**Kick-off: autonomous vacuum cleaning robot with a disinfectant sprayer**

Station and shopping-centre operators want floors vacuumed and handrails disinfected during opening hours, without extra night staff. Our dealers already sell and service walk-behind cleaners to them and ask for a robot they can maintain with ordinary tools. Plan for 200 a year.

What it must do:
- Clean a path at least 330 mm wide, at 3.5 km/h or more, for two hours on a charge. It must use our present 25.6 V charger.
- Hold 3 litres of dust, emptied without tools, and 3 litres of quaternary ammonium disinfectant.
- Wet rails 600 to 900 mm above the floor, on both sides, 300 to 500 mm from its flank.
- Pass 550 mm gate lanes and turn round on the spot in a 900 mm aisle.
- Stay under 1.2 m high, so staff can see over it, and under 80 kg dry.
- Cross 10 mm sills and climb 1:12 ramps.

Among the public:
- Feel anything 20 mm high or more that it runs into, and stop before a hard part presses on a person.
- Have an emergency stop that a standing adult can see from any side.
- With power off, be pushed away by one person.
- Pass assessment to IEC 63327.

It works indoors at 5 to 35 °C, in dust, hair and its own spray mist.

Works cost should stay below EUR 12,000, with no more than EUR 60,000 for tooling.

We machine, weld, cut and fold sheet, paint and assemble in house. Regular suppliers cover castings, forgings, extrusions, springs, rubber, moulded, formed and printed plastics, and circuit boards.

The designer's answer:

**Turning in 900 mm, gripping on a ramp**

The aisle settles the layout. I need about 650 mm of length for battery, dust bag and a front that gives. With the drive wheels at the rear, 75 mm from the back, the front corners would swing on a radius of √(238² + 575²) = 622 mm, a circle of 1,245 mm. With the axle under the middle of the body the circle is 813 mm over the rounded bumper corners. So: two driven wheels at mid-length and a swivel castor under each corner.

Six wheels on a rigid frame lose grip. At the foot of a 1:12 ramp the front castors, 227 mm ahead of the axle, stand 19 mm up, and the drive wheels would hang 10 mm clear. I bolt the castors solid, which keeps the body level, and spring the drive wheels. Each sits on a 5 mm steel arm that pivots 110 mm behind the axle and moves 10 mm up and 16 mm down before it meets rubber. The spring gives 1.72 N/mm × 62 mm = 107 N at a lever of 177 mm, so 107 × 177/110 = 172 N at the wheel, and about 127 N at the ramp's foot.

I size the drive at the brief's ceiling: 80 kg plus 3 kg of liquid and 2 kg of dust. The ramp takes 85 × 9.81/12 = 69 N, and rolling perhaps 17 N. A bought 100 W gearmotor gives 5 N m, which is 67 N at a 150 mm wheel and 133 N for the pair. At 141 rpm the robot runs at 1.11 m/s, or 4 km/h. The dished hub brings the tyre's middle within 8.5 mm of the outer bearing's. A wheel load of 300 N and a sideways scrub of 100 N then bend the 15 mm C45 axle with 10 N m, about 30 MPa beside the bearing.

**The floor head**

The head lies between the front castors and the drive wheels. It is 380 mm wide inside and holds a 366 mm brush. It must follow the floor while the body rides over sills, so four 80 mm links tow it level, with 17 mm of rise and 10 mm of drop, and acetal skids carry it. Its front is open 16 mm high so that litter reaches the roller. The 50 W motor gives 0.16 N m, doubled by a toothed belt to about 0.3 N m, or 10 N at the bristle tips.

The head's section needs screw ports and a keyhole slot for a rubber lip along its whole length. Folded sheet cannot give these in one piece; an extrusion does, for the price of a small die.

Air goes through a 38 mm hose over the right wheel to a bought 3.5 litre bag, a fine filter and a 250 W blower at the rear. The bag lies in a drawer. Its inlet points at the hatch, so pulling the drawer takes the bag off its spout.

**Seeing, and touching, people**

A scanner on the roof would look over feet and luggage, and the sprayer needs that place. I put it low in the nose, in a slot that runs back along both sides and opens about 260 degrees. Nothing may stand in that slot, so the upper nose hangs on two rails from the front posts.

The bumper has 28 mm of travel. At 85 kg the robot brakes at 133/85 = 1.57 m/s². From 0.2 m/s it would need 2 mm to open the switch, 12 mm for 61 ms of delay and 13 mm of braking: 27 mm, which leaves just 1 mm. Down a 1:12 ramp just 64 N is left for braking, or 0.75 m/s², and it would need 41 mm. Near obstacles it therefore creeps at 0.1 m/s everywhere: 2 + 6 + 7 = 15 mm on the ramp. A rubber toe, 16 mm above the floor, feels low things. It runs round both corners, where the bare strip would start 24 mm up and pass over a 20 mm obstacle. But it pushes 126 mm below the guide pins. With bushes 56 mm apart the side loads add up to 2 × 126/56 = 4.5 times the push. Plain bushes at a friction of 0.25 would jam, so I buy ball bushes.

Two small range sensors watch for stairs 480 mm ahead of the front castors. From 1.11 m/s the laden robot would stop in 460 mm on the level, which leaves only 20 mm. The controller therefore caps full speed at 1 m/s: 61 + 319 = 380 mm, which leaves 100 mm. On ramps, which are marked on its map, the cap is 0.7 m/s: 43 + 325 = 368 mm going down. Nothing looks out for people behind, so the drive refuses to reverse; it turns round instead.

Two emergency stops, one on the rear desk and one on the front left corner of the sprayer's lid, each open both of two separate loops. On the lid's rear right corner the tank would hide the upper one from about 25 to 55 degrees left of ahead, where the desk's does not show either. A knob at the rear frees both wheel brakes, and its switches keep the drives off while they are free. A bow handle is there to push by.

**What EUR 60,000 of tooling allows**

An injection mould for the hood alone would, by my estimate, eat the whole sum. I vacuum-form the large covers from 3 mm ABS and rout them, with generous radii, and 1.5 degrees of draft on the nose and the bumper. Hood screws pass 5.5 mm holes, so the ABS can grow with heat. Small bezels and ducts are printed in nylon powder, which needs no tool. The frame is a folded 5 mm steel pan with 20 mm square tube and a 6 mm top plate, cut, folded and welded in house. A cast chassis would need patterns and still need machining. The upper deck, the plate for the power board and the dust chamber are aluminium, to hold the mass down.

**Liquid above, battery below**

A tank inside the body would put 3 litres over the battery and boards. I keep all the liquid in a separate unit on the hood, on four pillars, with a tray that drains outside its plinth. The tank is rotationally moulded HDPE, which suits the egg shape and the volume. Nozzles sit 691 mm up. Their 80 degree cones span 440 to 940 mm at 300 mm distance. Together they use 60 ml/min, so a tank lasts 50 minutes of spraying.

The battery is a bought 25.6 V, 42 Ah pack of 10.8 kg, laid on the pan. Its 1,075 Wh cover 420 W for two hours (840 Wh) with 22 per cent left. It slides out through a rear hatch.

Power wiring climbs beside the left posts, and the leads of the cliff and side sensors run down the front right one, behind the scanner's view. Leads to the arms and the floor head have slack, and the suction hose stretches.

Assembly starts with the welded frame, then drive modules, floor head, castors, battery tray, dust chamber, boards and harnesses, covers and, last, the sprayer. In service two coin-slot screws free each side panel, and the roller comes out to the right behind two knurled nuts.

**Check against the brief**

- Path: met, 366 mm of brush. A strip of about 60 mm stays uncleaned along a wall.
- Speed: met on the level, 3.6 km/h at the cap. Missed on ramps, where the cap is 2.5 km/h, and near obstacles, at 0.36. For ramps the range sensors must look further ahead; whether creeping counts has to be asked of the buyer.
- Two hours: met on the energy sum with a new pack; the 420 W is to be tested. Once the pack has faded to 78 per cent nothing is left over, so its life has to be worked out. Charger voltage: met; its current and its plug, which must ground the inhibit pin, are to be checked.
- Dust: met, 3.5 litres, without tools. Liquid: about 3 litres to the brim, so to be tested on the first moulding.
- Rails: the cones cover the heights; wetting to be tested. But at 1 m/s, 0.5 ml a metre over a 500 mm cone leaves a film of just 0.001 mm, so larger nozzles and pump, or a slower pass, must be worked out first. The mist can reach a child's face, so the controller shuts the valve when the scanner sees anyone beside the robot. It cannot see people behind, so the drift of mist toward them is to be tested.
- Gate lane: met as drawn, 486 mm over the side sensors; to be tested with the soft edges on. Aisle: met as drawn, 813 mm, which leaves 87 mm for edges and play.
- Height: met, 1,030 mm. Mass: met on my estimate of 70 kg, to be weighed.
- Ramp: met for thrust, 86 N of 133 N. The drive wheels need a friction of 86/(344 − 39) = 0.28, to be tested in the wet.
- Sills: to be tested. From rest a 75 mm castor needs 0.93 of its load to climb 10 mm. For the rear pair that is some 160 N, above the rated thrust and near the limit of grip, so the robot takes such sills rolling. Halted against one it may fail to climb, and it cannot reverse, so starting there must be tested too, and larger castors fitted if it fails.
- Feeling obstacles: met from 16 mm up across the front and round its corners as the robot drives ahead. Missed on the flanks and rear corners while the robot turns, and for edges that overhang above 256 mm. The bumper's own sides count as flanks, since it slides only backward. Soft switching edges must cover the flanks and rear corners from 16 mm up, and every front above the bumper except the scanner's slot, the camera window and the sensors; what slips past there is to be tested. How they are held and wired, and how wheels, roller and side panels still come off, has to be worked out. A gate lane leaves 64 mm in all for the edges and for play.
- Stopping on contact: to be tested. Creeping down a 1:12 ramp, the robot needs 15 of the bumper's 28 mm by the sum. After the robot has been pulled backward, the front castors point ahead and leave the bumper about 11 mm until they swing round. After each reset it therefore crawls at 0.05 m/s, over a distance to be found by test: 2 + 3 + 2 = 7 mm on the ramp.
- Stop seen from any side: met by the sight lines. From the upper button the tank's middle lies 170 mm to the right and 73 mm back, so 185 mm away and 23 degrees behind square right. The tank reaches at most 86 mm from its middle and hides asin(86/185) = 28 degrees to either side: from 5 degrees ahead of square right to 51 behind it. The desk's button stands 81 mm behind the lid's right rear corner and 277 mm in from it, so it shows from atan(81/277) = 16 degrees ahead of square right all the way round the back. On the right these angles meet only from 1.9 m off the robot's middle outward. Nearer, an adult looks down on the desk's button over the lid: the top of its head lies 87 mm behind the lid's rear edge and 145 mm below it, so eyes 1.5 m up see it from as far as 986 × 87/145 = about 590 mm ahead of it, and the tank's shadow begins at most 580 mm ahead. Lower eyes are to be tested.
- Pushing by hand: provided for; effort to be tested.
- IEC 63327: to be tested.
- Surroundings: not shown. Cooling at 35 °C has to be worked out; dust and hair at the roller, and mist on boards, ABS and acrylic, tested.
- Upkeep: hex keys, spanners and screwdrivers fit the fasteners; changing pressed-in bearings is to be tried.
- Works cost and tooling: not costed, so neither limit is shown; parts and tools must be priced for 200 a year. Formed covers, printed small parts, the in-house frame and bought drives serve it.

One more weak spot: I estimate that a roll moment of only 48 N m lifts the castors on one side, because the sprung wheels carry much of the weight. A 47 N tug at the top does that, so tipping must be worked out and tested with a full tank. Ballast in the pan adds only 9.81 × 0.16 = 1.6 N m per kg, so that sum must also show whether the 10 kg still free will do.

Neither the soft edges nor any ballast is in the model below yet. Both guard people, so they hold up its release.

design.py (build123d, millimetres) builds the pieces and their assembly, and ends with product, the parts list, where each made piece names the folder of its shop programs. Its other words: bodies: what moves as one, the first standing still; joins: how the copies of a body hold; joints: a tree, each at 0 in the pose drawn; stops: copies that meet at the end of a range; loops: pins that close a linkage; couples: gears, screws, belts and cables; followers: pushed along until they touch; rolls: how it runs on the floor; springs: their two ends; cables: drawn only; order: each copy with the way it comes from, and how far; show: about six seconds of the product at work; along: threaded on before the wire is fixed; slings: cloth or cord fast to two bodies; yearly: how many are made in a year; spec: the ratings, loads, sizes and flows of such a product; drives: what moves each axis; tools: tool points with their payload; harnesses: wires and cables with their ends, holds and runs, cut to length. Part 1 of 6:

FILE: design.py
"""Autonomous vacuum robot with a disinfectant sprayer. It drives toward -y; +x is its left side."""
import functools
import math

from build123d import *


SIDES = (1, -1)  # left, right
UP, DOWN, LEFT, RIGHT, AHEAD, BEHIND = [0, 0, 1], [0, 0, -1], [1, 0, 0], [-1, 0, 0], [0, -1, 0], [0, 1, 0]


def grid(dx, dy, x=0, y=0):
    """Four places, dx by dy apart, about (x, y)."""
    return [(x + i * dx / 2, y + j * dy / 2) for i in SIDES for j in SIDES]


def pairs(*spots):
    """The places on the left side, then their mirror images."""
    return [(s * x, y) for s in SIDES for x, y in spots]


def polar(r, angle, x=0, y=0):
    return (x + r * math.cos(math.radians(angle)), y + r * math.sin(math.radians(angle)))


def ring(d, count, start=0, x=0, y=0):
    return [polar(d / 2, start + 360 * k / count, x, y) for k in range(count)]


CLEAR = {3: 3.4, 4: 4.5, 5: 5.5, 6: 6.6}  # ISO 273, medium
PITCH = {3: 0.5, 4: 0.7, 5: 0.8, 6: 1.0, 8: 1.25}
PORT_D, PORT_PITCH = 9.73, 0.907  # ISO 228 G1/8
TAPPING_D, TAPPING_PILOT = 4.2, 3.3
CLINCH_HOLE, RIVET_HOLE, RIVET_HEAD = 5.4, 6.1, 1  # M4 clinch nuts in sheet, M4 rivet nuts in tube
COVER_HOLE = 5.2  # for M4 in ABS; oversize, for heat
GLUE = 0.1  # bond line

# Covers
WIDTH, LENGTH, HEIGHT = 480, 620, 520
FRONT, REAR = -LENGTH / 2, LENGTH / 2
EDGE_R, COVER_T, SEAM_GAP = 70, 3, 1
SKIRT_Z, SEAM_Z = 45, 444
SLOPE_RUN, SLOPE_DROP = 80, 50  # the control desk at the rear
SLOPE = math.degrees(math.atan2(SLOPE_DROP, SLOPE_RUN))
DESK = Pos(0, REAR - EDGE_R - SLOPE_RUN / 2, HEIGHT - EDGE_R - SLOPE_DROP / 2) * Rot(-SLOPE, 0, 0) * Pos(0, 0, EDGE_R)
STOP_X, STOP_HOLE = 55, 22.3  # IEC 60947-5-1 panel hole
RESET, RESET_D = (120, 10), 16
SCREEN_X, SCREEN_W, SCREEN_H = -50, 120, 66
DRAFT = 1.5
LEDGE_Z, CHIN_Z, CHIN_R, SLOT_END = 245, 295, 42, 12  # the scanner's slot
CHIN_END, CHIN_RIM = SLOT_END - 2.5, SEAM_Z + 4  # the rim is trimmed off
PANEL_X, PANEL_FRONT, PANEL_R = 176, -232, 7
LENS_X, LENS_Y, LENS_R, LENS_LAP = 176, -246, 11, 6
WINDOW_W, WINDOW_H, WINDOW_R, WINDOW_Z, WINDOW_RIM, PANE_T = 152, 88, 9, 377, 4, 2
SONAR_W, SONAR_H, SONAR_D, SONAR_SINK = 56, 30, 16, 8
FRONT_SONAR_X, FRONT_SONAR_Z, SIDE_SONAR_Y, SIDE_SONAR_Z = 150, 412, 152, 404
EYE_Y, EYE_Z, EYE_D, EYE_HOLE = -203, 222, 30, 20
CHIN_PLUG, CHIN_PLUG_HOLE = (-208, 365), 20
VENT_Y, VENT_L, VENT_W, VENT_H = -213, 230, 12, 8
AERIAL, AERIAL_HOLE = (62, -190), 10
INSERT_PLAY = 0.3  # round bezels and lenses
BUMPER_TOP, BUMPER_R, BUMPER_TRAVEL = 256, 22, 28
BUMPER_FRONT = FRONT - BUMPER_TRAVEL - 2  # pressed home, it still leads chin and hood
EDGE_W, EDGE_TOP = 14, LEDGE_Z - PANEL_R  # the return along the side panels' front edges
BUMPER_BACK = PANEL_FRONT - COVER_T - BUMPER_TRAVEL - 2
CHEEK_X, CHEEK_CORNER, CHEEK_LAP = 233, 19, 16  # the bumper slides over a cheek on each side
BUMPER_SCREWS = pairs((165, 95), (165, 214))
STRIP_L, STRIP_T, STRIP_H, STRIP_Z, STRIP_R, STRIP_RETURN = 410, 10, 15, 24, 25, 30
DOOR_Z, DOOR_OPEN, HINGE_X, HINGE_HOLES, HINGE_REACH = 252, 150, 100, 24, 16
HINGE_Y = REAR + 3
LATCH_X, LATCH_Z, LATCH_D = 150, 380, 16

# Frame
PLATE, THIN = 3, 2
PAN_Z, PAN_T, PAN_HALF, PAN_FLANGE = 128, 5, 233, 25
PAN_TOP, PAN_FRONT, PAN_REAR, FLANGE_Z = PAN_Z + PAN_T, -286, REAR - PLATE, PAN_Z - 15
TUBE, TUBE_WALL, RAIL_X = 20, 2, 152
RAIL_FRONT, RAIL_REAR, NOSE_FRONT, TOP_FRONT = -275, 290, -250, -150
POST_YS, TOP_T = (35, 160), 6
TOP_Z = HEIGHT - COVER_T - TOP_T
POST_Z, POST_TOP = PAN_TOP + TUBE, TOP_Z - TUBE
POST_FRONT, POST_SIDE = POST_YS[0] - TUBE / 2, RAIL_X + TUBE / 2
MOUNT_X, WALL_Y = POST_SIDE + RIVET_HEAD + PLATE, POST_FRONT - RIVET_HEAD
SHELF_Z, BLOCK = 248, 25
DECK_Z = CHIN_Z + COVER_T + BLOCK
DECK_TOP, DECK_FRONT = DECK_Z + PLATE, -274
DECK_SCREWS = pairs((RAIL_X, -215), (RAIL_X, -165), (RAIL_X, -5))
CROSS_XS = (40, 100)
SHELF_SCREWS = pairs(*((CROSS_XS[1], y) for y in POST_YS))
FLOOR_POSTS, TONGUE_SCREWS = pairs((125, -200)), pairs((CROSS_XS[0], POST_YS[0]))
TONGUE_HALF = 60
WALL_Z, WALL_H = 277, 48
HOOD_SCREWS = pairs((132, -70), (132, 55)) + [(0, -136), (0, 134)]
SKIRT_SCREW_YS, SKIRT_SCREW_Z = (PANEL_FRONT + BLOCK / 2, 165), PAN_Z - BLOCK / 2  # a coin turns them from outside
SKIRT_SCREWS, LUG_X = [(y, SKIRT_SCREW_Z) for y in SKIRT_SCREW_YS], WIDTH / 2 - COVER_T - BLOCK
TAB_Y, TAB_L, TAB_H, TAB_LAP = 78, 90, 25, 5
CHIN_BLOCKS = pairs((180, -190), (180, -15))
REAR_SCREWS = pairs((136, FLANGE_Z), (160, FLANGE_Z))
CABLE_BUSHES, BUSH_HOLE = [(188, 160), (70, -84), (-188, 160)], 28  # a 12-way Micro-Fit housing passes beside a bundle
MOUNT_SCREW_ZS = (255, 412)  # the plate for power board and wheel driver

# Running gear
WHEEL_D, WHEEL_W, TRACK, RIM_D = 150, 40, 390, 130
AXLE_Z, AXLE_D, AXLE_X, AXLE_L = WHEEL_D / 2, 15, 110, 101.5
WHEEL_X = (TRACK - WHEEL_W) / 2
ARM_X, ARM_T, ARM_L, ARM_BUMP, ARM_DROOP = 150, 5, 110, 5.2, 8
PIVOT_DROP = 25  # the pivot lies below the axle, so braking lifts the body with only 0.45 of its force
PIVOT_Z = AXLE_Z - PIVOT_DROP
HOUSING_X, HOUSING_L, HOUSING_PILOT, HOUSING_FLANGE = ARM_X + ARM_T, 37, 40, 8
HOUSING_SCREWS = ring(53, 4)
BEARING_D, BEARING_W, BEARING_BORE = 35, 11, 34.98  # 6202 C3, in an N7 bore
BEARING_XS = (HOUSING_X + 2, HOUSING_X + HOUSING_L - BEARING_W)
INNER_SEAT = BEARING_XS[0] + BEARING_W + 0.1  # only the outer bearing meets a shoulder
AXLE_SEAT = (BEARING_XS[0] - AXLE_X, BEARING_XS[1] + BEARING_W - AXLE_X)
AXLE_SEAT_D, AXLE_END_D, COLLAR_D, COLLAR_L = 15.01, 14.98, 19, 3  # m5 under the bearings, f7 in hub and gearhead
SPACER_L = BEARING_XS[1] - BEARING_XS[0] - BEARING_W
WEB_X, WEB_T, DISH_D = HOUSING_X + HOUSING_L + 2, 18, 118
KEY, KEY_L, KEY_SINK, KEY_TOP, KEY_XS = 5, 14, 3, 9.8, (130, 202)  # DIN 6885 A
GEARHEAD_T, MOTOR_OFFSET, GEARHEAD_SCREWS = 44, 52, grid(58, 100, 0, 20)
MOTOR_L, BRAKE_D, BRAKE_L = 50, 56, 26
BRAKE_X = ARM_X - GEARHEAD_T - MOTOR_L
LEVER_X, LEVER_L, LEVER_SWING = BRAKE_X - BRAKE_L / 2, ARM_L - MOTOR_OFFSET, 10  # the cable runs along x between the tips, so the suspension does not pull it
RELEASE, RELEASE_D, RELEASE_PULL = (25, 80), 12, 20
BRAKE_SWITCH_AT, BRAKE_SWITCH_L, BRAKE_SWITCH_T, BRAKE_SWITCH_HOLES = (15, 97), 26, 10, pairs((10, 0))  # a lever that is pulled presses its plunger 8 in
BRAKE_SWITCH_SCREWS = pairs(*((BRAKE_SWITCH_AT[0], AXLE_Z + u) for u, v in BRAKE_SWITCH_HOLES))
BRAKE_BRACKET_SCREWS = pairs((18, 113))
BOSS_D, BOSS_L, PIVOT_X, PIVOT_D, BUSH_D = 24, 56, 175, 12, 14
FORK_T, FORK_GAP = 4, BOSS_L + 2.6
FORK_HALF = FORK_GAP / 2 + FORK_T
CLIP_HALF, PIVOT_HALF = FORK_HALF + 0.4, FORK_HALF + 4.7
FORK_BLOCK, FORK_Y = (50, 40), 14
FORK_SCREWS = grid(16, 24, 0, FORK_Y)
SPRING_X, SPRING_Y, SEAT_Z = 120, -67, 64
SPRING_D, SPRING_WIRE, SPRING_COILS, SPRING_FREE = 32, 2.5, 9, 126  # 172 N at the wheel, 4.5 N less for each mm of droop
SPRING_L = PAN_Z - SEAT_Z
ROD_D, BUFFER_D, BUFFER_BORE, SPRING_GUIDE_D = 10, 22, 9.6, 25
BUMP_GAP, BUMP_L, DROOP_GAP, DROOP_L = 17, 20, 26.5, 10
DROOP_Z = SEAT_Z - ARM_T - DROOP_GAP - DROOP_L
ROD_L, ROD_THREAD = PAN_Z - DROOP_Z, 15
CASTORS = pairs((160, -251), (160, 240))  # one under each corner, bolted solid
CASTOR_D, CASTOR_W, CASTOR_H, CASTOR_TRAIL, CASTOR_HOLES, CASTOR_PLATE = 75, 25, 100, 24, grid(48, 38), (60, 50)

# Floor head, about the roller's axis
BRUSH_Y, BRUSH_Z, BRUSH_D = -136, 29, 58
HEAD_HALF, HEAD_R, HEAD_WALL, HEAD_CORNER, HEAD_SOLE = 190, 32, 3, 12, -21
HEAD_TOP = BRUSH_Z + HEAD_R + HEAD_WALL
HEAD_SCREWS = [(-38, -2), (38, -2), (32.5, 32.5)]
STUDS, STUD_L, STUD_IN = HEAD_SCREWS[:2], 35, 14  # the idle end plate sits on these under knurled nuts
LIP_H, LIP_BEAD, LIP_HELD, LIP_Y, LIP_PLAY = 15, 4, 8, 36.2, 0.4  # heights to the middle of the bead
RAMP, MOUTH_H = 30, 16  # the front is open over its whole width, as high as the gap under the toe rubber
SKID_L, SKID_W, SKID_H, SKID_SCREWS, SKID_SINK = 76, 15, BRUSH_Z + HEAD_SOLE, (-18, 18), 5.5  # 3.8 mm wear away before a screw head shows
SKID_Y, END_RAMP = 8, (MOUTH_H - SKID_H) / math.tan(math.radians(RAMP))  # a ramp on each end plate leads a sill under the skid's tip
END_T, ROLLER_D, ROLLER_WALL, ROLLER_HALF, JOURNAL_D = 10, 30, 2, 184, 8
PLUG_D, PLUG_LS, ROLLER_PLAY = ROLLER_D - 2 * ROLLER_WALL - 0.25, (30, 12), 0.5  # the tube slides onto both stubs
SMALL_BEARING_D, SMALL_BEARING_W, SMALL_BORE = 22, 7, 21.98  # 608 C3, in an N7 bore
STUB_JOURNAL, STUB_COLLAR = 8.009, HEAD_HALF - ROLLER_HALF  # m5: each stub stays in its bearing
DOG_D, DOG_AT, DOG_NOTCH = 4, 5, (5, 10)  # a cross pin drives the tube by two notches
BELT_PITCH, BELT_TEETH, BELT_C, BELT_ANGLE = 3, (32, 16), 64, 122  # HTD 3M, 201 long
BRUSH_MOTOR = polar(BELT_C, BELT_ANGLE)
BRUSH_MOTOR_SCREWS = ring(35, 4, BELT_ANGLE + 45, *BRUSH_MOTOR)
GUARD_SCREWS = [polar(30, BELT_ANGLE + 90 * s, *polar(50, BELT_ANGLE)) for s in SIDES]
PULLEY_X, PULLEY_L, SET_SCREW_AT, FLAT = 203.5, 20, 16.5, 3.5
LINK_L, LINK_W, LINK_X, LINK_ZS = 80, 12, 97.5, (76, 102)
HEAD_RISE, HEAD_DROP = 12.3, 7.1  # degrees: 17 mm up, 10 down
EAR_Y, EAR_T, LINK_PLAY, LINK_PIN_D = -26, 8, 0.5, 6
HANGER_X, HANGER_Y = LINK_X + PLATE + LINK_PLAY, BRUSH_Y + EAR_Y - LINK_L
HANGER_SCREWS, HANGER_STOP = [(20, -4), (20, 29)], (19.5, LINK_ZS[0] + 14)
PIN_GRIPS = (2 * PLATE + 2 * LINK_PLAY, PLATE + EAR_T + 2 * LINK_PLAY)

# Air path
HOSE_BORE, HOSE_D, HOSE_BEND, AIR_BORE = 38, 43, 45, 34
SPIGOT_X, HOSE_START, HOSE_X, HOSE_Z, INLET_Y, INLET_Z = -64, 78, -203, 205, 78, 365
SADDLE_W, SADDLE_L, SADDLE_TOP = 24, 156, HOSE_Z - HOSE_D / 2  # carries the hose over the right wheel
HOSE_TIE_W, HOSE_TIE_T, HOSE_TIE_YS = 4.8, 1.2, (-60, 20)
BIN_HALF, BIN_FRONT, BIN_REAR, BIN_H, BIN_FOOT = 118, 52, 280, 174, 4
BIN_Z = SHELF_Z + PLATE
HOSE_END, CUFF_L = -BIN_HALF - 4, 24
INLET_X, INLET_BEND, INLET_TIP, INLET_SCREWS = -BIN_HALF - 22, 24, 26, [(INLET_Y, INLET_Z + s * 29) for s in SIDES]
BIN_SCREWS = pairs((129, 125), (129, 273))
HATCH_W, HATCH_H, HATCH_Z, HATCH_SCREWS = 196, 132, 90, [(107, 0), (-107, 0), (0, 74), (0, -74)]
# The bag lies in a drawer that holds its collar. The inlet points at the hatch, so the drawer pushes the collar on and draws it off.
DRAWER_W, DRAWER_L, DRAWER_H, DRAWER_X, DRAWER_PLAY = 176, 180, 126, 4, 0.5
DRAWER_FRONT, DRAWER_Z = BIN_REAR - DRAWER_L, BIN_Z + HATCH_Z - HATCH_H / 2
BAG_X, BAG_Y, CARD, CARD_T, BAG_NECK = -20, DRAWER_FRONT + THIN, 60, 2.5, 44
HOLDER_T, HOLDER_SCREWS = 5, grid(CARD + 14, 52)
# The blower hangs on the chamber's right wall and blows down into the muffler, which leaves the battery's way to the rear free
BLOWER_AT, BLOWER_MOUNT_H, BLOWER_MOUNTS, OUTLET_D, OUTLET_BORE = (235, 324), 20, ring(92, 3, 90), 50, 42
BLOWER_X = -BIN_HALF - BLOWER_MOUNT_H
BLOWER_PLACE = Plane((BLOWER_X, *BLOWER_AT), UP, LEFT).location
OUTLET_START, OUTLET_L = 4, 22  # squeezes the gasket by a third
FILTER_W, FILTER_L, FILTER_T = 76, 150, 24
EXHAUST_DROP, EXHAUST_D, TUB_DRAFT = 22, 32, 3
EXHAUST = (BLOWER_X - EXHAUST_DROP, BLOWER_AT[0])
MUFFLER_X, MUFFLER_Y, MUFFLER_W, MUFFLER_L, MUFFLER_H = -164, 252, 60, 100, 88
MUFFLER_SCREWS = [(-MUFFLER_W / 2 - 3, -25), (MUFFLER_W / 2 + 3, 40)]
EXHAUST_XS, EXHAUST_W, EXHAUST_H = (-1, 15), 10, 76

# Bumper
CARRIER_Y = BUMPER_FRONT + COVER_T + 10
CARRIER_BACK = CARRIER_Y + PLATE
GUIDE_X, GUIDE_YS, GUIDE_L, GUIDE_AXIS, GUIDE_WING, GUIDE_HOLES = 184, (-210, -154), 35, 13, 21, grid(28, 21)  # ball bushes: a push on the toe strip cannot cock them
GUIDE_FRONT, GUIDE_BACK, GUIDE_Z = GUIDE_YS[0] - GUIDE_L / 2, GUIDE_YS[1] + GUIDE_L / 2, PAN_TOP + GUIDE_AXIS
GUIDES = pairs(*((GUIDE_X, y) for y in GUIDE_YS))
GUIDE_SCREWS = [(x + u, y + v) for x, y in GUIDES for u, v in GUIDE_HOLES]
GUIDE_PIN_D, GUIDE_PIN_L = 10, GUIDE_BACK - CARRIER_BACK
SWITCH_X, SWITCH_Y, SWITCH_L, SWITCH_SCREWS, PLUNGER_END = 92, -249, 50, pairs((15, 0)), -16
BUMPER_SPRING_D, BUMPER_SPRING_WIRE, BUMPER_SPRING_COILS, BUMPER_SPRING_FREE = 13, 1, 21, 125
BUMPER_SPRING_L = GUIDE_FRONT - 2 - CARRIER_BACK
BUMPER_BUFFERS, BUMPER_BUFFER_H = pairs((195, FLANGE_Z)), PAN_FRONT - CARRIER_BACK - BUMPER_TRAVEL
STRIP_SCREW_XS = (-190, -70, 70, 190)

# Electrics
BATTERY_W, BATTERY_L, BATTERY_H, BATTERY_Y, PAD_T = 240, 270, 85, 100, 2
BATTERY_Z = PAN_TOP + THIN + PAD_T
CLAMP_X, CLAMP_REACH, CLAMP_H = 90, 16, PAD_T + BATTERY_H + 2  # squeezes the foam under its lip by a third
CLAMP_SCREWS = grid(2 * CLAMP_X, BATTERY_L + 2 * CLAMP_REACH, 0, BATTERY_Y)
BAY_HALF, BAY_TOP = BATTERY_W / 2 + 4, PAN_TOP + 2 * THIN + CLAMP_H + 1  # the battery's opening in the rear panel
BAY_UPPER_SCREWS, BAY_LOWER_SCREWS = pairs((60, BAY_TOP + 11)), pairs((60, FLANGE_Z))
SCANNER_Y, SCANNER_Z, SCANNER_HOLES, SCANNER_FEET = -188, 197, grid(56, 56), grid(50, 124)
CLIFFS, CLIFF_HOLES, CLIFF_DROP = pairs((207, -256), (66, 282)), pairs((19, 0)), 15
CLIFF_ZS = [PAN_TOP if y < 0 else PAN_Z - CLIFF_DROP - 2 for x, y in CLIFFS]  # the rear pair hangs under the pan, out of the battery's way
CAMERA_Z = WINDOW_Z + 16
CAMERA_HOLES = pairs((47.5, CAMERA_Z))
LOOKOUT, LOOKOUT_DIP, LOOKOUT_SPLAY, LOOKOUT_D, LOOKOUT_L, LOOKOUT_SCREWS = (32, -296, 356), 37, 29, 12, 16, pairs((10, 346))
LOOKOUTS = [Pos(s * LOOKOUT[0], *LOOKOUT[1:]) * Rot(0, 0, s * LOOKOUT_SPLAY) * Rot(LOOKOUT_DIP - 90, 0, 0) for s in SIDES]  # z points back along the beam
COMPUTER, COMPUTER_HOLES = (68, -115), grid(132, 80)
FAN, FAN_HOLES = (-40, -32), grid(50, 50)
BOARD_T, BOARD_LIFT = 1.6, 10
POWER_BOARD, POWER_AT = (150, 124), (122, 326)
CONTROL_BOARD, CONTROL_AT = (110, 120), (-75, -150)
SPRAYER_BOARD, SPRAYER_AT = (80, 56), (105, -10)
LAMP_BOARD, LAMP_AT, LAMP_HOLES, LAMP_LIFT = (36, 34), (178, -240), pairs((12, 0)), 100
DRIVER_AT, DRIVER_HOLES = (45, 207), grid(66, 62)
BREAKER, BREAKER_D, CHARGE_INLET, CHARGE_D = (150, 216), 22, (150, 173), 24

# Sprayer
SPRAY_Y = -8
PLINTH_W, PLINTH_L, PLINTH_H = 350, 316, 47
BOX_W, BOX_L, BOX_H, BOX_Z = 440, 350, 85, 569
GASKET_T, GASKET_W = 3, 10  # the edges of plinth and box press the foam in by a third
HANDLE_SPAN, HANDLE_D, HANDLE_H, HANDLE_Z = 160, 14, 50, 42
BOX_SCREWS = pairs((165, 24), (165, 57))
UPPER_PILLAR_L = 85
LID_Z = BOX_Z + THIN + UPPER_PILLAR_L
LID_TOP = LID_Z + PLATE
PILLARS = grid(250, 250, 0, SPRAY_Y)
BLUE_X, BLUE_Z, BLUE_W, BLUE_H = -65, 534, 70, 10
PILLAR_HOLE, LEAD_HOLE = 14, 26  # in the hood
SOCKET, SOCKET_D, LAMP_WAY, DRAIN = (-60, 126), 16, (BLUE_X, -100), (-189, SPRAY_Y)
TOP_STOP, STOP_SOCKET = (170, -141), (60, 126)  # the second stop button stands on the lid's front left corner; where the tank hides it, the desk's shows
LEAD_WAYS = [SOCKET, STOP_SOCKET, LAMP_WAY]
TRAY_X, TRAY_W, TRAY_L, TRAY_H, TRAY_T, DRAIN_D = -19, 374, 230, 10, 1.4, 10
TANK_Y, TANK_Z, TANK_WALL, NECK_D, NECK_L, MOUTH_D = -68, 712, 3, 38, 25, 20
TANK_ROWS = [(0, 23), (12, 37), (35, 54), (70, 67), (110, 74), (150, 77), (185, 73), (212, 60), (232, 42), (242, 26)]  # height, half width
TANK_H, FILLER_L = TANK_ROWS[-1][0], 26
FILLER_D, FILLER_PITCH, FILLER_MOUTH, FILLER_FLANGE, CAP_L = 45, 4, 34, 50, 12  # DIN 45 canister thread
FLOAT_Y, FLOAT_BOSS, FLOAT_HEAD, FLOAT_Z = 47, 34, 15.8, TANK_H + 10  # the float switch has a boss of its own
STAND, STAND_H, STAND_PORT_Z, STAND_SCREWS = 60, TANK_Z - LID_TOP - 2, 15, grid(40, 40)
SEAL_LIP = 2
SOCKET_FLOOR = TANK_Z - NECK_L - LID_TOP - SEAL_LIP
NIPPLE_D, NIPPLE_TOP = 15.5, SOCKET_FLOOR + 9  # squeezes the wall of the tank's grommet by a tenth
STAY_W, STAY_SCREW_ZS, KNOB_Z, YOKE_HALF = 14, (28, 40), 890, 92
HOOP_D, HOOP_HALF, HOOP_Z, HOOP_LEG, HOOP_SIDE, HOOP_LEAN, HOOP_R = 5, 86, 908, 28, 72, 15, 22
HOOP_KNOB_X, HOOP_KNOB_Z = 99, 927  # a second pair of knobs clamps the hoop's legs
NOZZLE, NOZZLE_BAR, NOZZLE_H, NOZZLE_Z, NOZZLE_L = (88, -58), 20, 58, 32, 114  # a cone of 80 degrees clears the lid
NOZZLE_PORTS, FEED_PORT, FLOAT_GLAND, BULKHEAD_D = pairs((146, -106)), (140, 65), (98, 148), 14
PIPE_DROP, PUMP, PUMP_HOLES, VALVE, VALVE_HOLES = 22, (10, 65), grid(30, 40, 0, 30), (-70, -56), [(0, -10), (0, 10)]


def board_holes(size, x=0, y=0):
    return grid(size[0] - 10, size[1] - 10, x, y)


def shifted(spots, x, y):
    return [(x + u, y + v) for u, v in spots]


def both_sides(spots, x, y):
    """A pattern about (x, y) on the left side, then its mirror image."""
    return pairs(*shifted(spots, x, y))


# ---------------------------------------------------------------- sketches and features

CUT, KEEP = Mode.SUBTRACT, Mode.INTERSECT
CENTRE = ((0, 0),)
FAR = 700  # beyond every piece


def circles(d, spots=CENTRE):
    with BuildSketch() as sketch:
        with Locations(*spots):
            Circle(d / 2)
    return sketch.sketch


def rects(w, h, r=0, spots=CENTRE):
    with BuildSketch() as sketch:
        with Locations(*spots):
            RectangleRounded(w, h, r) if r else Rectangle(w, h)
    return sketch.sketch


def slots(length, w, spots=CENTRE, angle=0):
    with BuildSketch() as sketch:
        with Locations(*spots):
            SlotOverall(length, w, rotation=angle)
    return sketch.sketch


def hexagon(across_flats):
    with BuildSketch() as sketch:
        RegularPolygon(across_flats / 2, 6, major_radius=False)
    return sketch.sketch


def outline(*corners):
    """A polygon through (u, v), or (u, v, radius) where the corner is rounded."""
    with BuildSketch() as sketch:
        with BuildLine():
            Polyline(*(c[:2] for c in corners), close=True)
        make_face()
        for u, v, r in (c for c in corners if len(c) == 3):
            fillet(sketch.vertices().sort_by_distance((u, v, 0))[0], r)
    return sketch.sketch


def symmetric(*corners):
    """An outline from its left half."""
    return outline(*corners, *((-c[0], *c[1:]) for c in reversed(corners)))


def bent(t, *line):
    """The section of a sheet t thick along its middle line; the inner bend radius is t."""
    points = [Vector(*p) for p in line]
    ways = [(b - a).normalized() for a, b in zip(points, points[1:])]
    faces = {1: [], -1: []}
    for p, before, after in zip(points, ways[:1] + ways, ways + ways[-1:]):
        mitre = Vector(0, 0, 1).cross(before + after) / (1 + before.dot(after))
        turn = before.cross(after).Z
        for s in SIDES:
            q = p + mitre * (s * t / 2)
            faces[s].append((q.X, q.Y, t if s * turn > 0 else 2 * t) if abs(turn) > 1e-6 else (q.X, q.Y))
    return outline(*faces[1], *reversed(faces[-1]))


def belt_loop(r0, r1, centres, angle=0):
    """Two circles and the tangents between them."""
    tangent, far = math.degrees(math.acos((r0 - r1) / centres)), polar(centres, angle)
    with BuildSketch() as sketch:
        with BuildLine():
            near_arc = ThreePointArc(polar(r0, angle + tangent), polar(r0, angle + 180), polar(r0, angle - tangent))
            far_arc = ThreePointArc(polar(r1, angle - tangent, *far), polar(r1, angle, *far), polar(r1, angle + tangent, *far))
            Line(near_arc @ 1, far_arc @ 0)
            Line(far_arc @ 1, near_arc @ 0)
        make_face()
    return sketch.sketch


def prism(sketch, axis, start, end, mode=Mode.ADD):
    """Extrudes a sketch along x (drawn in y, z), y (drawn in x, z) or z."""
    plane = {"x": Plane.YZ.offset(start), "y": Plane.XZ.offset(-end), "z": Plane.XY.offset(start)}[axis]
    extrude(plane * sketch, amount=end - start, dir=plane.z_dir, mode=mode)


def holes(d, spots=CENTRE, axis="z", start=-FAR, end=FAR):
    prism(circles(d, spots), axis, start, end, CUT)


def block(x0, x1, y0, y1, z0, z1, mode=Mode.ADD):
    with Locations((x0, y0, z0)):
        Box(x1 - x0, y1 - y0, z1 - z0, align=Align.MIN, mode=mode)


def turned(*profile, mode=Mode.ADD):
    """Revolves a closed profile of (diameter, z) about z."""
    revolve(Plane.XZ * outline(*((d / 2, z) for d, z in profile)), Axis.Z, mode=mode)


WAYS = {"+z": (0, 0, 0), "-z": (180, 0, 0), "+x": (0, 90, 0), "-x": (0, -90, 0), "+y": (-90, 0, 0), "-y": (90, 0, 0)}


def at(x=0, y=0, z=0, way="+z", spin=0):
    """A place whose z axis points that way."""
    return Location((x, y, z), WAYS[way]) * Rot(0, 0, spin)


def outward(x, y, z, spin=0):
    """On both sides, with z pointing away from the middle."""
    return [at(x, y, z, "+x", spin), at(-x, y, z, "-x", -spin)]


def inward(x, y, z):
    return [at(x, y, z, "-x"), at(-x, y, z, "+x")]


def on_chin(x, z):
    """On the chin's drafted front, with z pointing out."""
    return Location((x, FRONT + (CHIN_RIM - z) * math.tan(math.radians(DRAFT)), z), (90 + DRAFT, 0, 0))


def on_cheeks(y, z):
    """On the chin's drafted sides, with z pointing out."""
    return [Location((s * (WIDTH / 2 - (CHIN_RIM - z) * math.tan(math.radians(DRAFT))), y, z), (0, s * (90 + DRAFT), 0)) for s in SIDES]


def on_mount(lift, y, z):
    """On the upright plate beside the left posts."""
    return Plane.YZ.offset(MOUNT_X + lift).location * Pos(y, z)


def make_sleeve(outer, bore, length):
    """Any plain ring: washers, spacers, gaskets, bearing rings, and coil springs as fitted."""
    with BuildPart() as sleeve:
        prism(circles(outer), "z", 0, length)
        holes(bore)
    return sleeve.part


# ---------------------------------------------------------------- covers

@functools.cache
def skin(wall=0):
    """The body's outer form, or what lies a wall further in."""
    half, top = LENGTH / 2 - EDGE_R, HEIGHT - EDGE_R
    with BuildPart() as form:
        prism(outline((-half, 0), (half, 0), (half, top - SLOPE_DROP), (half - SLOPE_RUN, top), (-half, top)), "x", EDGE_R - WIDTH / 2, WIDTH / 2 - EDGE_R)
        offset(amount=EDGE_R - wall, kind=Kind.ARC)
    return form.part


@functools.cache
def chin_form(wall=0):
    with BuildPart() as form:
        with BuildSketch(Plane.XY.offset(CHIN_RIM)):
            with Locations((0, FRONT + 200)):
                RectangleRounded(WIDTH - 2 * wall, 400 - 2 * wall, EDGE_R - wall)
        extrude(amount=CHIN_Z + wall - CHIN_RIM, taper=DRAFT)
        fillet(form.edges().group_by(Axis.Z)[0], CHIN_R - wall)
    return form.part


@functools.cache
def side_form(wall=0):
    with BuildPart() as form:
        add(skin(wall))
        with BuildSketch(Plane.YZ.offset(PANEL_X - 4.5)):  # the margin that is trimmed off
            with Locations((PANEL_FRONT - 14, SKIRT_Z - 14)):
                Rectangle(LENGTH, SEAM_Z - SKIRT_Z + 28, align=Align.MIN)
        extrude(amount=EDGE_R, taper=5, mode=KEEP)
        with BuildSketch(Plane.YZ.offset(WIDTH / 2 + 1)):  # the step for slot and chin
            with Locations((SLOT_END + wall, LEDGE_Z - wall)):
                RectangleRounded(FAR, FAR, 8 + wall, align=(Align.MAX, Align.MIN))
        extrude(amount=-EDGE_R, taper=DRAFT, mode=CUT)
        face = form.faces().filter_by(Plane.YZ).sort_by(Axis.X)[-1]
        fillet([e for e in face.edges() if PANEL_FRONT < e.center().Y < 2 * SLOT_END and LEDGE_Z - 10 < e.center().Z < SEAM_Z], PANEL_R - wall)
    return form.part


@functools.cache
def bumper_form(wall=0):
    bottom, base = SKIRT_Z - 8, BUMPER_BACK + 4.5
    with BuildPart() as form:
        with BuildSketch(Plane.XZ.offset(-base)):
            with Locations((0, (BUMPER_TOP + bottom) / 2)):
                RectangleRounded(WIDTH - 2 * wall, BUMPER_TOP - bottom - 2 * wall, BUMPER_R + 4 - wall)
        extrude(amount=base - BUMPER_FRONT - wall, taper=DRAFT)
        fillet(form.edges().group_by(Axis.Y)[0], BUMPER_R - wall)
    return form.part


def lens_field(grow=0, sides=SIDES):
    return rects(100 + 2 * grow, 100 + 2 * grow, LENS_R + grow, [(s * (LENS_X + 50), LENS_Y - 50) for s in sides])


def make_hood():
    with BuildPart() as hood:
        add(skin())
        add(skin(COVER_T), mode=CUT)
        block(-FAR, FAR, -FAR, FAR, SEAM_Z, FAR, KEEP)
        prism(lens_field(), "z", 0, FAR, CUT)
        prism(slots(VENT_L, VENT_W, [(0, VENT_Y)]), "z", 0, FAR, CUT)
        holes(AERIAL_HOLE, [AERIAL])
        holes(CLEAR[5], HOOD_SCREWS)  # oversize, for heat; under the plinth
        holes(PILLAR_HOLE, PILLARS)
        holes(LEAD_HOLE, LEAD_WAYS)
        extrude(DESK * rects(SCREEN_W, SCREEN_H, 5, [(SCREEN_X, 0)]), amount=5, both=True, mode=CUT)
        extrude(DESK * circles(STOP_HOLE, [(STOP_X, 0)]), amount=5, both=True, mode=CUT)
        extrude(DESK * circles(RESET_D + 0.2, [RESET]), amount=5, both=True, mode=CUT)
    return hood.part


def make_chin():
    with BuildPart() as chin:
        add(chin_form())
        add(chin_form(COVER_T), mode=CUT)
        block(-FAR, FAR, -FAR, CHIN_END, 0, SEAM_Z - SEAM_GAP, KEEP)
        prism(rects(WINDOW_W, WINDOW_H, WINDOW_R, [(0, WINDOW_Z)]), "y", FRONT, FRONT + 20, CUT)
        prism(slots(SONAR_W, SONAR_H, pairs((FRONT_SONAR_X, FRONT_SONAR_Z))), "y", FRONT, FRONT + 20, CUT)
        for cheek in on_cheeks(*CHIN_PLUG):
            extrude(cheek * circles(CHIN_PLUG_HOLE), amount=5, both=True, mode=CUT)
        holes(COVER_HOLE, CHIN_BLOCKS)
    return chin.part


def make_left_side_panel():
    with BuildPart() as panel:
        add(side_form())
        block(PANEL_X, FAR, PANEL_FRONT, FAR, SKIRT_Z, SEAM_Z - SEAM_GAP, KEEP)
        add(side_form(COVER_T), mode=CUT)
        prism(slots(SONAR_W, SONAR_H, [(SIDE_SONAR_Y, SIDE_SONAR_Z)]), "x", 0, FAR, CUT)
        holes(EYE_HOLE, [(EYE_Y, EYE_Z)], "x")
        holes(COVER_HOLE, SKIRT_SCREWS, "x")
    return panel.part


def mirrored(piece):
    with BuildPart() as other:
        add(mirror(piece, Plane.YZ, mode=Mode.PRIVATE))
    return other.part


def make_right_side_panel():
    return mirrored(make_left_side_panel())


def make_bumper_cover():
    with BuildPart() as cover:
        add(bumper_form())
        add(bumper_form(COVER_T), mode=CUT)
        block(-FAR, FAR, -FAR, BUMPER_BACK, SKIRT_Z, FAR, KEEP)
        holes(COVER_HOLE, BUMPER_SCREWS, "y")
    return cover.part


def hinge_screws(way):
    return both_sides(pairs((HINGE_HOLES / 2, 0)), HINGE_X, DOOR_Z + way * HINGE_REACH)


def make_service_door():
    with BuildPart() as door:
        add(skin())
        add(skin(COVER_T), mode=CUT)
        block(SEAM_GAP - PANEL_X, PANEL_X - SEAM_GAP, 0, FAR, DOOR_Z + SEAM_GAP, SEAM_Z - 3 * SEAM_GAP, KEEP)
        holes(CLEAR[4], hinge_screws(1), "y")
        holes(LATCH_D + 0.3, [(LATCH_X, LATCH_Z)], "y")
    return door.part


def make_rear_panel():
    top = DOOR_Z - SEAM_GAP
    with BuildPart() as panel:
        prism(rects(2 * (PANEL_X - SEAM_GAP), top - SKIRT_Z, 2, [(0, (top + SKIRT_Z) / 2)]), "y", 0, PLATE)
        holes(CLEAR[5], REAR_SCREWS, "y")
        holes(CLINCH_HOLE, hinge_screws(-1) + BAY_UPPER_SCREWS, "y")
        holes(BREAKER_D + 0.3, [BREAKER], "y")
        holes(CHARGE_D + 0.3, [CHARGE_INLET], "y")
        holes(RELEASE_D + 0.3, [RELEASE], "y")
        prism(slots(EXHAUST_H - 6, EXHAUST_W, [(MUFFLER_X + x, SHELF_Z - EXHAUST_H / 2 - 5) for x in EXHAUST_XS], 90), "y", 0, PLATE, CUT)  # exhaust
        prism(symmetric((BAY_HALF, PAN_TOP, 2), (BAY_HALF, BAY_TOP, 2)), "y", 0, PLATE, CUT)  # the battery comes out here
        holes(CLEAR[4], BAY_LOWER_SCREWS, "y")
    return panel.part


def make_battery_hatch():  # its tongue reaches up between the door's hinges
    (x, z), half = BAY_UPPER_SCREWS[0], BAY_HALF + 4
    with BuildPart() as plate:
        prism(symmetric((half, FLANGE_Z - 9, 6), (half, BAY_TOP + 0.5, 3), (x + 14, BAY_TOP + 0.5, 3), (x + 14, z + 8, 6)), "y", 0, THIN)
        holes(CLEAR[4], BAY_UPPER_SCREWS + BAY_LOWER_SCREWS, "y")
    return plate.part


def make_corner_lens():
    with BuildPart() as lens:
        add(skin())
        prism(lens_field(-INSERT_PLAY, [1]), "z", SEAM_Z, FAR, KEEP)
        with BuildPart():  # the lap that is glued behind the hood
            add(skin(COVER_T + GLUE))
            prism(lens_field(LENS_LAP - 1, [1]), "z", SEAM_Z, FAR, KEEP)
        add(skin(COVER_T + 1.6), mode=CUT)
    return lens.part


def make_window_bezel():
    w, h = WINDOW_W - 2 * INSERT_PLAY, WINDOW_H - 2 * INSERT_PLAY
    with BuildPart() as bezel:
        prism(rects(w, h, WINDOW_R), "z", -COVER_T - 2, 0)
        prism(rects(w + 12, h, WINDOW_R, [(0, 6)]), "z", -COVER_T - 2, -COVER_T - GLUE)
        prism(rects(WINDOW_W - 2 * WINDOW_RIM + 1, WINDOW_H - 2 * WINDOW_RIM + 1, WINDOW_R - 3), "z", -PANE_T, 0, CUT)
        prism(rects(w - 18, h - 18, 3), "z", -FAR, 0, CUT)
    return bezel.part


def make_camera_window():
    with BuildPart() as pane:
        prism(rects(WINDOW_W - 2 * WINDOW_RIM, WINDOW_H - 2 * WINDOW_RIM, WINDOW_R - 3), "z", -PANE_T, 0)
    return pane.part


def make_sonar_bezel():
    with BuildPart() as bezel:
        prism(slots(SONAR_W - 2 * INSERT_PLAY, SONAR_H - 2 * INSERT_PLAY), "z", -SONAR_SINK - 1, 0)
        prism(rects(SONAR_W - 18, SONAR_H + 14, 3), "z", -COVER_T - 2, -COVER_T - GLUE)
        prism(circles(SONAR_D + 5), "z", -SONAR_SINK - 10, -SONAR_SINK)
        loft([slots(SONAR_W - 4, SONAR_H - 4).face(), Pos(0, 0, -SONAR_SINK) * slots(SONAR_D + 6, SONAR_D + 2).face()], mode=CUT)
        holes(SONAR_D + 2 * GLUE)
    return bezel.part


def make_vent_grille():
    """A roofed cowl: the air leaves sideways, over a sill that keeps out what runs on the hood."""
    with BuildPart() as grille:
        prism(slots(VENT_L - 2 * INSERT_PLAY, VENT_W - 2 * INSERT_PLAY), "z", -COVER_T, GLUE)
        prism(slots(VENT_L + 3, VENT_W + 3), "z", GLUE, VENT_H)
        prism(slots(VENT_L + 6, VENT_W + 6), "z", VENT_H - 2, VENT_H)
        prism(slots(VENT_L - 5, VENT_W - 5), "z", -COVER_T, VENT_H - 2, CUT)
        prism(rects(33, 3, 0, [(37 * (k - 2.5), VENT_H - 3.5) for k in range(6)]), "y", -VENT_W, VENT_W, CUT)
    return grille.part


def make_cover_block():  # cemented inside a cover
    with BuildPart() as cube:
        prism(rects(BLOCK, BLOCK), "z", 0, BLOCK)
        holes(COVER_HOLE)
    return cube.part


def make_panel_tab():  # cemented inside a side panel, it reaches behind the hood's rim
    with BuildPart() as tab:
        prism(rects(COVER_T, TAB_H), "y", -TAB_L / 2, TAB_L / 2)
    return tab.part


def make_panel_edge():  # cemented to a side panel's front edge and to its front block
    with BuildPart() as edge:
        prism(rects(EDGE_W, COVER_T), "z", 0, EDGE_TOP - SKIRT_Z)
    return edge.part


# ---------------------------------------------------------------- frame

def pan_screws():
    """M5 holes in the base pan, by what they hold."""
    return {"fork": both_sides(FORK_SCREWS, PIVOT_X, ARM_L), "hanger": both_sides(HANGER_SCREWS, HANGER_X, HANGER_Y), "brakes": BRAKE_BRACKET_SCREWS,
            "scanner": shifted(SCANNER_FEET, 0, SCANNER_Y), "battery": CLAMP_SCREWS}


def castor_screws():
    return [p for c in CASTORS for p in shifted(CASTOR_HOLES, *c)]


def make_base_pan():
    m, nose = PAN_T / 2, CHEEK_X - THIN - 0.3
    with BuildPart() as pan:
        prism(bent(PAN_T, (PAN_FRONT + m, -PAN_FLANGE), (PAN_FRONT + m, m), (PAN_REAR - m, m), (PAN_REAR - m, -PAN_FLANGE)), "x", -PAN_HALF, PAN_HALF)
        prism(symmetric((215, FRONT), (215, -273, 2), (nose, -268, 4), (nose, PANEL_FRONT - 2), (PAN_HALF, PANEL_FRONT - 2), (PAN_HALF, 255, 20), (215, 283, 20),
                        (170, 294, 2), (170, REAR)), "z", -FAR, FAR, KEEP)
        prism(rects(2 * (PAN_HALF - WHEEL_X + 4), 146, 6, pairs((PAN_HALF, 0))), "z", 0, PAN_T, CUT)  # the wheels come off sideways
        prism(rects(55, 70, 6, pairs((ARM_X - 19.5, -15))), "z", 0, PAN_T, CUT)  # arm and gearhead rise into these as the bump buffer gives
        prism(rects(2 * (EDGE_W + 2), COVER_T + 4, 2, pairs((WIDTH / 2, PANEL_FRONT - COVER_T / 2))), "z", 0, PAN_T, CUT)
        prism(rects(26, 12, 2, CLIFFS[::2]), "z", 0, PAN_T, CUT)
        holes(HOSE_D + 12, [(SPIGOT_X, BRUSH_Y)])
        holes(BUSH_HOLE, CABLE_BUSHES)
        holes(6, castor_screws())
        holes(5, [p for spots in pan_screws().values() for p in spots])
        holes(4, GUIDE_SCREWS + both_sides(SWITCH_SCREWS, SWITCH_X, SWITCH_Y) + FLOOR_POSTS)
        holes(3, [p for c in CLIFFS for p in shifted(CLIFF_HOLES, *c)])
        holes(CLEAR[5], pairs((SPRING_X, SPRING_Y)))
        holes(5, shifted(REAR_SCREWS, 0, -PAN_Z), "y", start=0)
        holes(4, shifted(BAY_LOWER_SCREWS, 0, -PAN_Z), "y", start=0)
        holes(6, shifted(BUMPER_BUFFERS, 0, -PAN_Z), "y", end=0)
    return pan.part


def tube(axis, start, end):
    prism(rects(TUBE, TUBE, 3), axis, start, end)
    prism(rects(TUBE - 2 * TUBE_WALL, TUBE - 2 * TUBE_WALL, 1), axis, start, end, CUT)


def make_bottom_rail():
    with BuildPart() as rail:
        tube("y", RAIL_FRONT, RAIL_REAR)
    return rail.part


def make_top_rail():
    with BuildPart() as rail:
        tube("y", TOP_FRONT, POST_YS[1] + TUBE / 2)
    return rail.part


def make_nose_rail():
    with BuildPart() as rail:
        tube("y", NOSE_FRONT, POST_FRONT)
        holes(RIVET_HOLE, [(0, y) for x, y in DECK_SCREWS if x > 0], start=0)
    return rail.part


def make_cross_tube():
    with BuildPart() as cross:
        tube("x", TUBE / 2 - RAIL_X, RAIL_X - TUBE / 2)
        holes(RIVET_HOLE, pairs(*((x, 0) for x in CROSS_XS)), start=0)
    return cross.part


def make_post():
    with BuildPart() as post:
        tube("z", 0, POST_TOP - POST_Z)
        holes(RIVET_HOLE, [(0, z - POST_Z) for z in MOUNT_SCREW_ZS], "x", start=0)
        holes(RIVET_HOLE, [(0, WALL_Z - POST_Z)], "y", end=0)
    return post.part


def make_top_plate():
    with BuildPart() as plate:
        prism(symmetric((RAIL_X + 3, TOP_FRONT, 5), (RAIL_X + 3, POST_YS[1] - 2, 5)), "z", 0, TOP_T)
        prism(rects(210, 220, 15, [(0, SPRAY_Y)]), "z", 0, TOP_T, CUT)
        holes(32, [SOCKET, STOP_SOCKET])
        holes(6, PILLARS)
        holes(4, HOOD_SCREWS)
    return plate.part


def make_skirt_lug():
    """Welded under the pan; a side panel's block is drawn against it."""
    with BuildPart() as lug:
        prism(rects(BLOCK, BLOCK, 1), "z", 0, PAN_T)
        holes(4)
    return lug.part


def make_hose_saddle():
    """Welded on the pan, across the right wheel's slot."""
    with BuildPart() as saddle:
        prism(channel(THIN, SADDLE_L, PAN_TOP - SADDLE_TOP), "x", -SADDLE_W / 2, SADDLE_W / 2)
    return saddle.part


def make_shelf():
    """Its wings back the side panels."""
    inner, notch, wing = RAIL_X - TUBE / 2 - 4, POST_FRONT + TUBE + 1, WIDTH / 2 - COVER_T - 0.5
    with BuildPart() as shelf:
        prism(symmetric((TONGUE_HALF + 1, notch, 2), (TONGUE_HALF + 1, POST_FRONT + 1, 2), (inner, POST_FRONT + 1, 2), (inner, 201, 3),
                        (wing, 201, 4), (wing, PAN_REAR - 2, EDGE_R - 5)), "z", 0, PLATE)
        holes(EXHAUST_D + 4, [EXHAUST])
        holes(CLEAR[4], SHELF_SCREWS + shifted(MUFFLER_SCREWS, MUFFLER_X, MUFFLER_Y))
        holes(CLINCH_HOLE, BIN_SCREWS)
    return shelf.part


def make_slot_floor():
    with BuildPart() as floor:
        prism(symmetric((42, SCANNER_Y + 42, 6), (42, BUMPER_BACK - 3, 2), (PANEL_X - 0.5, BUMPER_BACK - 3, 2), (PANEL_X - 0.5, POST_FRONT - 3, 2),
                        (TONGUE_HALF, POST_FRONT - 3, 2), (TONGUE_HALF, POST_FRONT + TUBE, 3)), "z", 0, THIN)
        holes(CLEAR[4], FLOOR_POSTS + TONGUE_SCREWS)
    return floor.part


def make_slot_wall():
    with BuildPart() as wall:
        prism(rects(2 * PANEL_X + 20, WALL_H, 2), "y", -THIN, 0)
        prism(slots(6, CLEAR[4], pairs((RAIL_X, 0))), "y", -THIN, 0, CUT)
    return wall.part


def deck_unit_screws():
    return shifted(COMPUTER_HOLES, *COMPUTER) + shifted(FAN_HOLES, *FAN)


def make_upper_deck():
    m, lens_z = PLATE / 2, CAMERA_Z - DECK_Z
    with BuildPart() as deck:
        prism(symmetric((70, DECK_FRONT + 12), (198, DECK_FRONT + 12, 12), (198, CHIN_END - 2, 5)), "z", 0, PLATE)
        prism(bent(PLATE, (DECK_FRONT + m, lens_z + 20), (DECK_FRONT + m, m), (DECK_FRONT + 20, m)), "x", -70, 70)  # the camera's flange
        holes(CLEAR[4], shifted(CAMERA_HOLES + LOOKOUT_SCREWS, 0, -DECK_Z), "y")
        prism(rects(64, 42, 3, [(0, lens_z - 13)]), "y", -FAR, 0, CUT)
        holes(CLEAR[4], DECK_SCREWS)
        for step, length in ((4.5, 54), (13.5, 48), (22.5, 30)):  # the fan's grille
            prism(slots(length, 6, [(FAN[0], FAN[1] + s * step) for s in SIDES]), "z", 0, PLATE, CUT)
        holes(CLINCH_HOLE, deck_unit_screws() + CHIN_BLOCKS)
        holes(3, board_holes(CONTROL_BOARD, *CONTROL_AT) + both_sides(LAMP_HOLES, *LAMP_AT))
    return deck.part


def make_lookout_holder():
    """Aims two range sensors through the camera window at the floor ahead."""
    with BuildPart() as holder:
        prism(rects(2 * LOOKOUT[0] + 12, 22, 4, [(0, LOOKOUT[2] - 6)]), "y", DECK_FRONT - 16, DECK_FRONT)
        for place in LOOKOUTS:
            extrude(place * circles(LOOKOUT_D + 5), amount=LOOKOUT_L - 2)
            extrude(place * circles(LOOKOUT_D + 2 * GLUE), amount=2 * LOOKOUT_L, mode=CUT)
        holes(TAPPING_PILOT, LOOKOUT_SCREWS, "y")
    return holder.part


def power_holes(x=0, y=0):
    return board_holes(POWER_BOARD, x, y) + [(x, y + s * (POWER_BOARD[1] / 2 - 5)) for s in SIDES]

def make_mounting_plate():
    with BuildPart() as plate:
        prism(outline((0, 168, 4), (200, 168, 4), (200, 422, 4), (POST_FRONT + 1, 422, 4), (POST_FRONT + 1, 245, 2), (0, 245, 4)), "x", 0, PLATE)
        holes(CLEAR[4], [(y, z) for y in POST_YS for z in MOUNT_SCREW_ZS], "x")
        holes(3, power_holes(*POWER_AT) + shifted(DRIVER_HOLES, *DRIVER_AT), "x")
    return plate.part


def hat(t, half, foot, rise):
    """A hat section: its crown's outer face at 0, its feet's at rise."""
    m = math.copysign(t / 2, rise)
    return bent(t, (-foot, rise - m), (-half, rise - m), (-half, m), (half, m), (half, rise - m), (foot, rise - m))


def make_castor_block():
    with BuildPart() as spacer:
        prism(rects(*CASTOR_PLATE), "z", 0, PAN_Z - CASTOR_H)
        holes(CLEAR[6], CASTOR_HOLES)
    return spacer.part


def make_scanner_bracket():
    with BuildPart() as bracket:
        prism(hat(THIN, 48, 72, PAN_TOP - SCANNER_Z), "x", -38, 38)
        holes(CLEAR[4], SCANNER_HOLES)
        holes(CLEAR[5] + 0.3, SCANNER_FEET)
    return bracket.part


def make_battery_tray():
    """Runs on to the hatch, as the pack's slideway."""
    half = BATTERY_W / 2 + 2
    with BuildPart() as tray:
        prism(bent(THIN, (-half, 18), (-half, THIN / 2), (half, THIN / 2), (half, 18)), "y", -BATTERY_L / 2 - CLAMP_REACH - 9, PAN_REAR - 2 - BATTERY_Y)
        holes(CLEAR[5], shifted(CLAMP_SCREWS, 0, -BATTERY_Y))
        holes(8, shifted(BRAKE_BRACKET_SCREWS, 0, -BATTERY_Y))  # room for the tips of two screws
    return tray.part


def make_battery_pad():
    with BuildPart() as pad:
        prism(rects(BATTERY_W - 50, BATTERY_L - 10, 5), "z", 0, PAD_T)
    return pad.part


def make_battery_clamp():
    m, top = THIN / 2, CLAMP_H
    with BuildPart() as clamp:
        prism(bent(THIN, (CLAMP_REACH + 9, m), (m + 0.3, m), (m + 0.3, top + m), (-16, top + m)), "x", -15, 15)
        prism(slots(8, CLEAR[5], [(0, CLAMP_REACH)], 90), "z", 0, THIN, CUT)
    return clamp.part


def make_clamp_pad():
    with BuildPart() as pad:
        prism(rects(26, 10, 1, [(0, -10)]), "z", -3, 0)
    return pad.part


# ---------------------------------------------------------------- drive modules

def make_left_arm():
    """About the axle, on the face that carries the gearhead."""
    seat, reach = SEAT_Z - AXLE_Z, SPRING_X - ARM_X
    with BuildPart() as arm:
        prism(outline((SPRING_Y - 20, 4), (-41, 4, 2), (-41, -39, 8), (ARM_L + 21, -PIVOT_DROP - 21, 16), (ARM_L + 21, 18 - PIVOT_DROP, 14), (94, 4, 12),
                      (82, 39, 10), (-38, 39, 10), (SPRING_Y - 20, 18, 6)), "x", 0, ARM_T)
        prism(bent(ARM_T, (ARM_T / 2, 10), (ARM_T / 2, seat - ARM_T / 2), (reach - 18, seat - ARM_T / 2)), "y", SPRING_Y - 20, SPRING_Y + 20)  # spring seat
        prism(slots(ROD_D + 9, ROD_D + 3, [(reach, SPRING_Y - 2)], 90), "z", -FAR, FAR, CUT)
        holes(HOUSING_PILOT + 0.2, axis="x")
        holes(BOSS_D + 0.2, [(ARM_L, -PIVOT_DROP)], "x")
        holes(5, HOUSING_SCREWS, "x")
        holes(CLEAR[6], [(y, z) for z, y in GEARHEAD_SCREWS], "x")
    return arm.part


def make_right_arm():
    return mirrored(make_left_arm())


def make_pivot_boss():
    with BuildPart() as boss:
        add(make_sleeve(BOSS_D, BUSH_D, BOSS_L))
        chamfer(boss.edges().filter_by(GeomType.CIRCLE), 0.5)
    return boss.part


def make_pivot_fork():
    half, top = FORK_HALF - FORK_T / 2, PAN_Z - AXLE_Z
    with BuildPart() as fork:
        prism(bent(FORK_T, (-half, -20), (-half, top - FORK_T / 2), (half, top - FORK_T / 2), (half, -20)), "y", -13, 34)
        prism(outline((-13, -14, 10), (13, -14, 10), (34, 30, 10), (34, top + 1), (-6, top + 1), (-6, 36, 10), (-13, 10, 10)), "x", -FAR, FAR, KEEP)
        holes(PIVOT_D, axis="x")
        holes(CLEAR[5], FORK_SCREWS)
    return fork.part


def make_pivot_block():
    """Between the fork and the pan."""
    with BuildPart() as spacer:
        prism(rects(*FORK_BLOCK, 0, [(0, FORK_Y)]), "z", 0, PIVOT_DROP)
        holes(CLEAR[5], FORK_SCREWS)
    return spacer.part


def shaft(d, start, end, edge=0.5):
    turned((0, start), (d - 2 * edge, start), (d, start + edge), (d, end - edge), (d - 2 * edge, end), (0, end))


def groove(d, start, width):
    turned((d, start), (2 * d, start), (2 * d, start + width), (d, start + width), mode=CUT)
